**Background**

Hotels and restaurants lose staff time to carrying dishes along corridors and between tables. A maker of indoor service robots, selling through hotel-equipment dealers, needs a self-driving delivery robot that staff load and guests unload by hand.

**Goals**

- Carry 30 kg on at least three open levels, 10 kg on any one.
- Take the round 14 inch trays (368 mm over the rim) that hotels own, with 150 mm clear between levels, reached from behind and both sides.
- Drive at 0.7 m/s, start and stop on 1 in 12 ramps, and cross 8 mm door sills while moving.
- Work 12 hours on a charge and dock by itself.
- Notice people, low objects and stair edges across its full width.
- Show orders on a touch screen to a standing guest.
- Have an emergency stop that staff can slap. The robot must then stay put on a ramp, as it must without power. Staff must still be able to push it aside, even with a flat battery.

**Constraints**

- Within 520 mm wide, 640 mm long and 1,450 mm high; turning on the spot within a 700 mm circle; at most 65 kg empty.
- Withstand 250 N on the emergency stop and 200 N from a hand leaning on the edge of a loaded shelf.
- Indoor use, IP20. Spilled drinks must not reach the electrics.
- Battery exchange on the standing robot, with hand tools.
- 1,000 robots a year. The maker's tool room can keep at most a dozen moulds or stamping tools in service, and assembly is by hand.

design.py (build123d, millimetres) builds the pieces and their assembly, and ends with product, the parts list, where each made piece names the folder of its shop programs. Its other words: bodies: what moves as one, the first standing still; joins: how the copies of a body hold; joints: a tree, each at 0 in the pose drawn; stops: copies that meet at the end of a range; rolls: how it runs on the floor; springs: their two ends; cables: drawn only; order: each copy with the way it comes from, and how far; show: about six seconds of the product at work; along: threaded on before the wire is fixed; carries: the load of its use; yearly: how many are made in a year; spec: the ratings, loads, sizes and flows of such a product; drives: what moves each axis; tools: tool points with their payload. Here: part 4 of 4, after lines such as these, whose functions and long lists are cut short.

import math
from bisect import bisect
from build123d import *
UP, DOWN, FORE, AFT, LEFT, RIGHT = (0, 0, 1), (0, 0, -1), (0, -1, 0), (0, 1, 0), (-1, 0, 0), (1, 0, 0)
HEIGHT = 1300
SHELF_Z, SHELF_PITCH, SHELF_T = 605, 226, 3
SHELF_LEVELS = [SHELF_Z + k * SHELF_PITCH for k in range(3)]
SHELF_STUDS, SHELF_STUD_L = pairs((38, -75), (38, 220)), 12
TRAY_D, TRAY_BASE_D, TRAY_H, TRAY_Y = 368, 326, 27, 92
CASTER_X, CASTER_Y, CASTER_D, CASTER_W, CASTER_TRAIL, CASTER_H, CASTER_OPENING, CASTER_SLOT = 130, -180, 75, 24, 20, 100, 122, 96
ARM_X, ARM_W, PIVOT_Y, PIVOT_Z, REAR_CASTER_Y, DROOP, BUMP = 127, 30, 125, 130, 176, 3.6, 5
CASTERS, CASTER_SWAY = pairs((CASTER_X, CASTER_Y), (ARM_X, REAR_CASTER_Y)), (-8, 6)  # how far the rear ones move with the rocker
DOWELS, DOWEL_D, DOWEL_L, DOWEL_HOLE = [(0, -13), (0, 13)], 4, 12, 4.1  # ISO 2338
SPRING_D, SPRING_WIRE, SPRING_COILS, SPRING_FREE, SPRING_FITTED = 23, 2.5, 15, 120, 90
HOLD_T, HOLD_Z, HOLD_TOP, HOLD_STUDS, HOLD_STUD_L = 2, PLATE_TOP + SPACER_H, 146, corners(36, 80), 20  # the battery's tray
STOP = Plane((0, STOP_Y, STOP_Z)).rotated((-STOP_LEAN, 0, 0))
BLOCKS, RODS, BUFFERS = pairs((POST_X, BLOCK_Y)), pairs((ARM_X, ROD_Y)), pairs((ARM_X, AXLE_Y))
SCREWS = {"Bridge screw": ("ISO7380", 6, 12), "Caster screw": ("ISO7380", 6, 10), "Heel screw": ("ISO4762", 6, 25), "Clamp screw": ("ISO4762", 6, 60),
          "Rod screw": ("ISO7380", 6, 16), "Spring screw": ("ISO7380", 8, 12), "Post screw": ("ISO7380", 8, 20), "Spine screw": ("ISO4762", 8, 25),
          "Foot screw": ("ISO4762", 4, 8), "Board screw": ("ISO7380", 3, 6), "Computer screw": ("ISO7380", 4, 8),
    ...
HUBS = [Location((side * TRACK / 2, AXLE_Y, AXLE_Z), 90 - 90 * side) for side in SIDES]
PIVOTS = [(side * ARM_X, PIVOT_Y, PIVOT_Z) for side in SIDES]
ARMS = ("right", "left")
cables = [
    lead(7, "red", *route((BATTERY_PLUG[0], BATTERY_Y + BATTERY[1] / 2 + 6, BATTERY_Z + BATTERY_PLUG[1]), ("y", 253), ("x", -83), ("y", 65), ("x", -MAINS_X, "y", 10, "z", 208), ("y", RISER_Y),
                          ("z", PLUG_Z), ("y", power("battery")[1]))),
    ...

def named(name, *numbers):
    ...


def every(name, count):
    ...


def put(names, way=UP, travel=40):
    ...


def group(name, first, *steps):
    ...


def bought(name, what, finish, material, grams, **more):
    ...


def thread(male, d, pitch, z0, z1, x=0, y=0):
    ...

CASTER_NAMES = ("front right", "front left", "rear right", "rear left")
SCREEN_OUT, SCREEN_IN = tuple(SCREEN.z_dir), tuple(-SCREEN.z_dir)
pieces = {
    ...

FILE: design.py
    **bought("Charge socket", "metal DC power socket 5.5 x 2.5, 30 V 10 A, M12 barrel", "nickel", "brass", 8, threads=[thread(True, 12, 1, 0, -11)]),
    **bought("Grommet", "push-in rubber grommet for a 40 mm hole in 4 mm sheet", "black rubber", "rubber EPDM", 5),
    **bought("Small grommet", "push-in rubber grommet for a 16 mm hole in 4 mm sheet", "black rubber", "rubber EPDM", 1),
    **bought("Plate grommet", "push-in rubber grommet for a 16 mm hole in 5 mm sheet", "black rubber", "rubber EPDM", 1),
    **bought("Head grommet", "push-in rubber grommet for a 10 mm hole in 4 mm sheet", "black rubber", "rubber EPDM", 0.6),
    **bought("Riser grommet", "push-in rubber sleeve grommet for a 40 mm hole in 4 mm sheet", "black rubber", "rubber EPDM", 9),
    **bought("Fuse cap", "blind rubber grommet for an 80 mm hole in 4 mm sheet", "black rubber", "rubber EPDM", 18),
    **bought("Screw cap", "blind rubber grommet for an 8 mm hole in 4 mm sheet", "black rubber", "rubber EPDM", 0.5),
    **bought("Well plug", "hollow tapered silicone plug 10.2 to 11.2 x 8", "#d8d8d4 plastic", "silicone", 0.6),
    **bought("Bracket seal", "self-adhesive closed-cell foam tape 20 x 3", "#d8d8d4 plastic", "foam", 2),
    **bought("Panel socket", "snap-in panel socket, 10 ways at 4.2 mm pitch, keyed and latching, 9 A", "white plastic", "PA6", 6),
    **bought("Ring terminal", "right-angle ring terminal M4 for 1.5 mm2, tinned", "nickel", "copper", 1),
    **bought("Wire saddle", "nylon wire saddle 40 x 26, self-adhesive", "white plastic", "PA6", 3),
    **bought("Serving tray", "round non-slip serving tray, 14 inch", "#1c2426 plastic", "PP", 330, prop=True),
    **{name: {"bought": what} for name, what in (
        ("Block dowel", f"ISO2338 {DOWEL_D}x{DOWEL_L}"), ("Tray stud", f"STUD M4x{HOLD_STUD_L}"), ("Tray nut", "ISO10511 M4"), ("Strap nut", "CLINCH M4"),
        ("Skirt washer", "ISO7089 M4"), ("Shell washer", "ISO7089 M4"), ("Back washer", "ISO7089 M4"), ("Terminal washer", "DIN137 M4"),
        ("Board standoff", "STANDOFF M3x10"), ("Tablet standoff", "STANDOFF M3x10"),
        ("Shelf stud", f"STUD M5x{SHELF_STUD_L}"), ("Shelf nut", "ISO7040 M5"), ("Main switch", "SWITCH rocker"), ("Socket nut", "ISO4035 M12x1"), ("Dock eye nut", "ISO4035 M12x1"))},
    **{name: {"bought": f"{standard} {'' if standard == 'TAPPING' else 'M'}{d}x{length}"} for name, (standard, d, length) in SCREWS.items()},
}


def hub_motor(k):
    return [f"Hub stator-{k}", *named("Hub bearing", 2 * k - 1, 2 * k), f"Hub brake-{k}", f"Hub rotor-{k}", f"Tyre-{k}"]


def caster(k):
    return [f"Caster plate-{k}", f"Caster fork-{k}", f"Caster wheel-{k}"]


def two(name, k):
    return named(name, 2 * k - 1, 2 * k)


def four(name, k):
    return named(name, *range(4 * k - 3, 4 * k + 1))


def strap_steps(k, way):
    return [group(f"strap {k}", f"Battery strap-{k}", put(f"Battery pad-{k}", -Vector(way), 20)), put(f"@strap {k}", way, 80), put(named("Strap screw", 2 * k - 1, 2 * k), way, 20)]


def suspension_steps(k, side):
    out, inward = (side, 0, 0), (-side, 0, 0)
    return [
        group(f"arm {k}", f"Swing arm-{k}", put(f"Bush-{2 * k - 1}", LEFT, 20), put(f"Bush-{2 * k}", RIGHT, 20), put(hub_motor(k), DOWN, 30),
              put(f"Axle clamp-{k}", DOWN), put(four("Clamp screw", k), UP, 70), put(f"Caster pad-{k}", DOWN), put(two("Heel screw", k)),
              put(caster(k + 2), DOWN), put(four("Caster screw", k + 2), DOWN, 60)),
        group(f"rocker {k}", f"Pivot block-{k}", put(two("Block dowel", k), DOWN, 20), put(f"Pivot pin-{k}", out, 30), put(f"Pivot washer-{2 * k - 1}", inward, 20),
              put(f"Pivot screw-{2 * k - 1}", inward, 20), put(f"@arm {k}", out, 60), put(f"Pivot washer-{2 * k}", out, 15), put(f"Pivot screw-{2 * k}", out, 15)),
        put(f"Droop buffer-{k}"), put(f"@rocker {k}", UP, 120), put(f"Post screw-{k + 2}", DOWN),
        group(f"rod {k}", f"Guide rod-{k}", put(f"Bump ring-{k}", DOWN, 100)), put(f"@rod {k}", UP, 100), put(f"Rod screw-{k}", DOWN),
        put(f"Spring-{k}", UP, 100), put(f"Spring washer-{k}"), put(f"Spring screw-{k}")]


order = [
    {"put": ["Bottom plate-1"]}, put("Caster bridge-1"), put(every("Bridge screw", 4), DOWN), *[put(caster(k), DOWN, 70) for k in (1, 2)], put(every("Caster screw", 8), DOWN, 60),
    put(every("Skirt bracket", 4)), put(every("Angle screw", 8)), *suspension_steps(1, -1), *suspension_steps(2, 1), put(every("Floor lamp", 3), DOWN),
    group("tray", "Battery tray-1", put(every("Tray stud", 4), UP, 20), put(named("Strap nut", 1, 2), AFT, 10), put(named("Strap nut", 3, 4), FORE, 10), put("Panel socket-1", AFT, 30)),
    put(every("Tray spacer", 4)), put("@tray", UP, 80), put(every("Tray nut", 4), DOWN), *strap_steps(1, FORE), put("Servo driver-1"), put(every("Driver screw", 4)),
    put("Plate grommet-1"), put(every("Lower post", 2), UP, 150), put(every("Post screw", 2), DOWN),
    group("electronics", "Middle deck-1", put(every("Board standoff", 9), DOWN, 20), put([*every("Grommet", 5), "Small grommet-1"]),
          put(["Power board-1", "Control board-1"]), put(every("Board screw", 9)),
          put("Computer-1", DOWN), put(every("Computer screw", 4), DOWN), put("Lidar-1"), put(every("Lidar screw", 4), DOWN), put("Slot wall-1", UP, 50), put(every("Wall screw", 4)),
          put("Slot floor-1", UP, 50), put(every("Floor screw", 4)), put(every("Seam bracket", 2), DOWN), put(named("Angle screw", 9, 10, 11, 12), DOWN)),
    # The whole harness is plugged into both boards now, while they lie open; the ends for panel, skirt, column and head wait at their own plugs
    put("@electronics", UP, 80), put(every("Upper post", 4), UP, 70),
    group("deck", "Upper deck-1", put(["Riser grommet-1", "Fuse cap-1", *every("Screw cap", 8)]), put(every("Slot lamp", 3), DOWN)), put("@deck"),
    group("spine", "Spine foot-1", put(every("Spine tube", 2)), put("Gusset-1", LEFT, 80), put("Gusset-2", RIGHT, 80), put(every("Shelf pad", 3), AFT),
          put([*every("Shell tab", 2), "Top tab-1", "Low tab-1", "Head plate-1"], FORE)),
    put("@spine"), put(every("Spine screw", 4)), put(every("Foot screw", 2)), put(every("Wire saddle", 3), FORE, 60),
    group("nose", "Front skirt-1", put("Sonar-1", AFT), put(every("Sonar screw", 2), AFT), put("Front strip-1", FORE)), put("@nose", FORE, 300),
    group("tail", "Rear skirt-1", put("Rear strip-1", AFT)), put("@tail", AFT, 300),
    # All skirt screws are driven from the side, so either half comes off the standing robot. Washers come captive on their screws, but are put in by themselves
    *[put(named(name, *range(first, 9, 2)), way, 20) for name in ("Skirt washer", "Skirt screw") for first, way in ((1, LEFT), (2, RIGHT))],
    # The battery slides in through the hatch, and is changed the same way with the robot standing
    put("Battery-1", AFT, 280), *strap_steps(2, AFT),
    group("panel", "Charge panel-1", put(every("Charge bar", 2), AFT), put(every("Bar screw", 4), FORE),
          put(every("Ring terminal", 2), FORE), put(every("Terminal washer", 2), FORE), put(every("Terminal screw", 2), FORE),
          put(["Main switch-1", "Charge socket-1", "Dock eye-1"], AFT), put(["Socket nut-1", "Dock eye nut-1"], FORE)),
    put("@panel", AFT), put(every("Panel screw", 4), AFT),
    group("floor eye", "Floor camera-1", put("Light barrier-1", FORE)),
    group("column", "Column front-1", put("Ring board-1", FORE), put("Ring diffuser-1", FORE), put("Ring button-1", FORE, 50), put("Button nut-1", AFT),
          put("Depth camera-1", AFT), put(every("Depth camera screw", 2), AFT), put("@floor eye", AFT), put(every("Floor camera screw", 2), AFT),
          put(["Dark strip-1", "Bow tie-1", "Name card-1"], FORE)),
    put("@column", FORE, 300), put(every("Shell washer", 8), AFT, 20), put(every("Shell screw", 8), AFT, 20),
    group("face", "Head bezel-1", put(["Light bar-1", "Camera window-1"], FORE), put("Chin lamp-1", AFT), put("Camera-1", AFT), put(every("Camera screw", 2), AFT)),
    group("head", "Head frame-1", put(every("Tablet standoff", 4), SCREEN_OUT, 20), put("Display-1", SCREEN_OUT), put(every("Display screw", 4), SCREEN_IN, 20),
          put("Tablet board-1", SCREEN_IN, 15), put(every("Tablet screw", 4), SCREEN_IN, 15), put(every("Antenna", 2) + every("Head grommet", 2)), put("Screen gasket-1", SCREEN_OUT),
          put("@face", FORE, 100), put(every("Chin screw", 2), AFT), put("Crown-1"), put(every("Crown screw", 2), DOWN, 20)),
    put("@head", UP, 60), put(every("Head screw", 4), AFT, 20),
    group("back of head", "Head cover-1", put("Stop button-1", STOP.z_dir, 50), {"put": ["Button nut-2"], "path": [list(STOP.z_dir * -32), [0, -60, 0]]},
          put("Release button-1", AFT, 50), put("Button nut-3", FORE),
          put(every("Speaker", 2), FORE), put(every("Speaker screw", 4), FORE)),
    put("@back of head", AFT, 130), put(every("Cover screw", 4), AFT, 110), put(every("Nape screw", 2), AFT),
    put("Column rear-1", AFT, 200), put(every("Back washer", 6), AFT, 80), put(every("Back screw", 6), AFT, 80),
    *[step for k in (1, 2, 3) for step in (group(f"bracket {k}", f"Shelf bracket-{k}", put(f"Bracket end-{k}", FORE), put(f"Bracket seal-{k}", UP, 60)),
                                           put(f"@bracket {k}", AFT, 80))],
    put(every("Bracket screw", 12), AFT, 20),
    *[step for k in (1, 2, 3) for step in (group(f"shelf {k}", f"Shelf plate-{k}", put(four("Shelf stud", k), UP, 20), put(f"Shelf-{k}")),
                                           {"put": [f"@shelf {k}"], "path": [[0, 0, SHELF_STUD_L], [0, 100, 0]]}, put(four("Shelf nut", k), DOWN, 20))],
    group("well", "Base top-1", put("Column seal-1")), put("@well", AFT, 340), put(every("Well screw", 4), UP, 130), put(every("Well plug", 4), UP, 70), put("Well mat-1", UP, 70),
    put(every("Serving tray", 2)),
]

joins = [
    *[[f"Bush-{n}", f"Swing arm-{(n + 1) // 2}", "press"] for n in (1, 2, 3, 4)],
    # The rubber ring is stretched over the rod
    *[[f"Bump ring-{k}", f"Guide rod-{k}", "press"] for k in (1, 2)],
    *[[f"Block dowel-{n}", f"Pivot block-{(n + 1) // 2}", "press"] for n in (1, 2, 3, 4)], *[[plug, "Base top-1", "press"] for plug in every("Well plug", 4)],
    # Studs, strap nuts and standoffs are self-clinching: the sheet flows into a groove under their serrated heads
    *[[fastener, "Battery tray-1", "press"] for fastener in every("Tray stud", 4) + every("Strap nut", 4)],
    *[[standoff, "Middle deck-1", "press"] for standoff in every("Board standoff", 9)], *[[standoff, "Head frame-1", "press"] for standoff in every("Tablet standoff", 4)],
    *[[stud, f"Shelf plate-{k}", "press"] for k in (1, 2, 3) for stud in four("Shelf stud", k)],
    *[[grommet, "Middle deck-1", "snap"] for grommet in [*every("Grommet", 5), "Small grommet-1"]], ["Panel socket-1", "Battery tray-1", "snap"],
    *[[grommet, "Upper deck-1", "snap"] for grommet in ["Riser grommet-1", "Fuse cap-1", *every("Screw cap", 8)]],
    ["Plate grommet-1", "Bottom plate-1", "snap"], *[[grommet, "Head frame-1", "snap"] for grommet in every("Head grommet", 2)], ["Main switch-1", "Charge panel-1", "snap"],
    # MIG fillet welds, in a jig
    *[[f"Spine tube-{k}", other, "weld"] for k in (1, 2) for other in ("Spine foot-1", f"Gusset-{k}", *every("Shelf pad", 3), *every("Shell tab", 2), "Top tab-1", "Low tab-1", "Head plate-1")],
    *[[gusset, "Spine foot-1", "weld"] for gusset in every("Gusset", 2)], *[[f"Bracket end-{k}", f"Shelf bracket-{k}", "weld"] for k in (1, 2, 3)],
    # All that follows under glue is double-sided acrylic tape or the part's own adhesive back, drawn without thickness
    *[[lamp, "Upper deck-1", "glue"] for lamp in every("Slot lamp", 3)], *[[lamp, "Bottom plate-1", "glue"] for lamp in every("Floor lamp", 3)],
    *[[trim, "Column front-1", "glue"] for trim in ("Dark strip-1", "Ring board-1", "Bow tie-1", "Name card-1")],
    *[[trim, "Head bezel-1", "glue"] for trim in ("Light bar-1", "Camera window-1")], ["Screen gasket-1", "Display-1", "glue"], ["Light barrier-1", "Floor camera-1", "glue"],
    ["Front strip-1", "Front skirt-1", "glue"], ["Rear strip-1", "Rear skirt-1", "glue"],
    ["Chin lamp-1", "Light bar-1", "glue"], *[[antenna, "Head frame-1", "glue"] for antenna in every("Antenna", 2)],
    ["Column seal-1", "Base top-1", "glue"], *[[f"Bracket seal-{k}", f"Shelf bracket-{k}", "glue"] for k in (1, 2, 3)],
    *[[f"Shelf-{k}", f"Shelf plate-{k}", "glue"] for k in (1, 2, 3)],
    *[[f"Battery pad-{k}", f"Battery strap-{k}", "glue"] for k in (1, 2)], *[[f"Wire saddle-{k}", f"Shelf pad-{k}", "glue"] for k in (1, 2, 3)],
    ["Well mat-1", "Base top-1", "rests"], *[[f"Serving tray-{k}", f"Shelf-{k}", "rests"] for k in (1, 2)],
]

product = {
    "name": "Delivery robot",
    "yearly": 1000,
    "pieces": pieces,
    "bodies": {
        "frame": ["Bottom plate-1"],
        **{f"{name} arm": [f"Swing arm-{k}", *two("Bush", k), f"Axle clamp-{k}", *four("Clamp screw", k), *hub_motor(k)[:-2],
                           f"Caster pad-{k}", *two("Heel screw", k), f"Caster plate-{k + 2}", *four("Caster screw", k + 2)] for k, name in enumerate(ARMS, 1)},
        **{f"{name} wheel": hub_motor(k)[-2:] for k, name in enumerate(ARMS, 1)},
        **{f"{name} fork": [f"Caster fork-{k}"] for k, name in enumerate(CASTER_NAMES, 1)},
        **{f"{name} caster": [f"Caster wheel-{k}"] for k, name in enumerate(CASTER_NAMES, 1)},
    },
    "joins": joins,
    "joints": [
        # The arms rock only as the floor makes them: 4.6 degrees over a ridge of 10 mm, and 3.3 at either end of a 5 degree ramp. A positive angle lifts the tyre
        *[{"name": f"{name} suspension", "type": "hinge", "on": "frame", "moves": f"{name} arm", "at": at, "axis": LEFT, "range": [-DROOP, BUMP]} for name, at in zip(ARMS, PIVOTS)],
        *[{"name": f"{name} drive", "type": "hinge", "on": f"{name} arm", "moves": f"{name} wheel", "at": hub.position, "axis": RIGHT} for name, hub in zip(ARMS, HUBS)],
        *[{"name": f"{name} swivel", "type": "hinge", "on": on, "moves": f"{name} fork", "at": [x, y, CASTER_H - 10], "axis": UP}
          for name, (x, y), on in zip(CASTER_NAMES, CASTERS, ("frame", "frame", "right arm", "left arm"))],
        *[{"name": f"{name} roll", "type": "hinge", "on": f"{name} fork", "moves": f"{name} caster", "at": [x, y + CASTER_TRAIL, CASTER_D / 2], "axis": RIGHT} for name, (x, y) in zip(CASTER_NAMES, CASTERS)],
    ],
    "stops": [{"joint": f"{name} suspension", "at": at, "between": [f"{piece}-{k}", f"{stop}-{k}"]}
              for k, name in enumerate(ARMS, 1) for at, piece, stop in ((-DROOP, "Axle clamp", "Droop buffer"), (BUMP, "Swing arm", "Bump ring"))],
    "springs": [{"copy": f"Spring-{k}", "from": [f"{name} arm", [x, y, PIVOT_Z]], "to": ["frame", [x, y, PIVOT_Z + SPRING_FITTED]]} for k, (name, (x, y)) in enumerate(zip(ARMS, RODS), 1)],
    # Direct drive; the speed is the controller's limit of 0.7 m/s, which is 0.2 m/s in backing. Without power, or with the stop pressed, the brakes hold 140 N, twice what the loaded robot pulls
    # on a 5 degree ramp. It is pushed aside with the release button held, or, with a dead battery, with the brakes' levers latched over behind the skirt
    "drives": [{"joint": f"{name} drive", "by": [f"Hub stator-{k}", f"Hub rotor-{k}"], "rated": 7, "peak": 18, "speed": 470, "brake": True} for k, name in enumerate(ARMS, 1)],
    "rolls": {"along": FORE, "wheels": [[f"{name} drive", f"Tyre-{k}"] for k, name in enumerate(ARMS, 1)] + [[f"{name} roll", f"Caster wheel-{k}"] for k, name in enumerate(CASTER_NAMES, 1)]},
    "tools": [{"on": f"Shelf-{k}", "at": [0, TRAY_Y, z + SHELF_T], "payload_kg": 10} for k, z in enumerate(SHELF_LEVELS, 1)],
    "carries": [{"on": every("Shelf", 3), "newtons": 300}],
    "cables": cables,
    "order": order,
    "show": [
        {"light": True, "seconds": 0.5},
        {"move": {"roll": 700}, "seconds": 2.5},
        {"move": {f"{name} swivel": 180 for name in CASTER_NAMES}, "seconds": 1},
        {"move": {"roll": 0}, "seconds": 6},
    ],
    "spec": {"size": [468, 603, HEIGHT], "grams": 50000, "volts": 25.2, "run_hours": 12, "ip": 20,
             # A slap on the stop button, and a hand that leans on a shelf: at its end, on a wing, and at a rear corner
             "loads": [{"on": "Stop button-1", "newtons": 250, "way": DOWN},
                       *[{"on": "Shelf-2", "newtons": 200, "way": DOWN, "at": [x, y, SHELF_LEVELS[1] + SHELF_T]} for x, y in ((0, 280), (170, 25), (150, 225))]]},
}
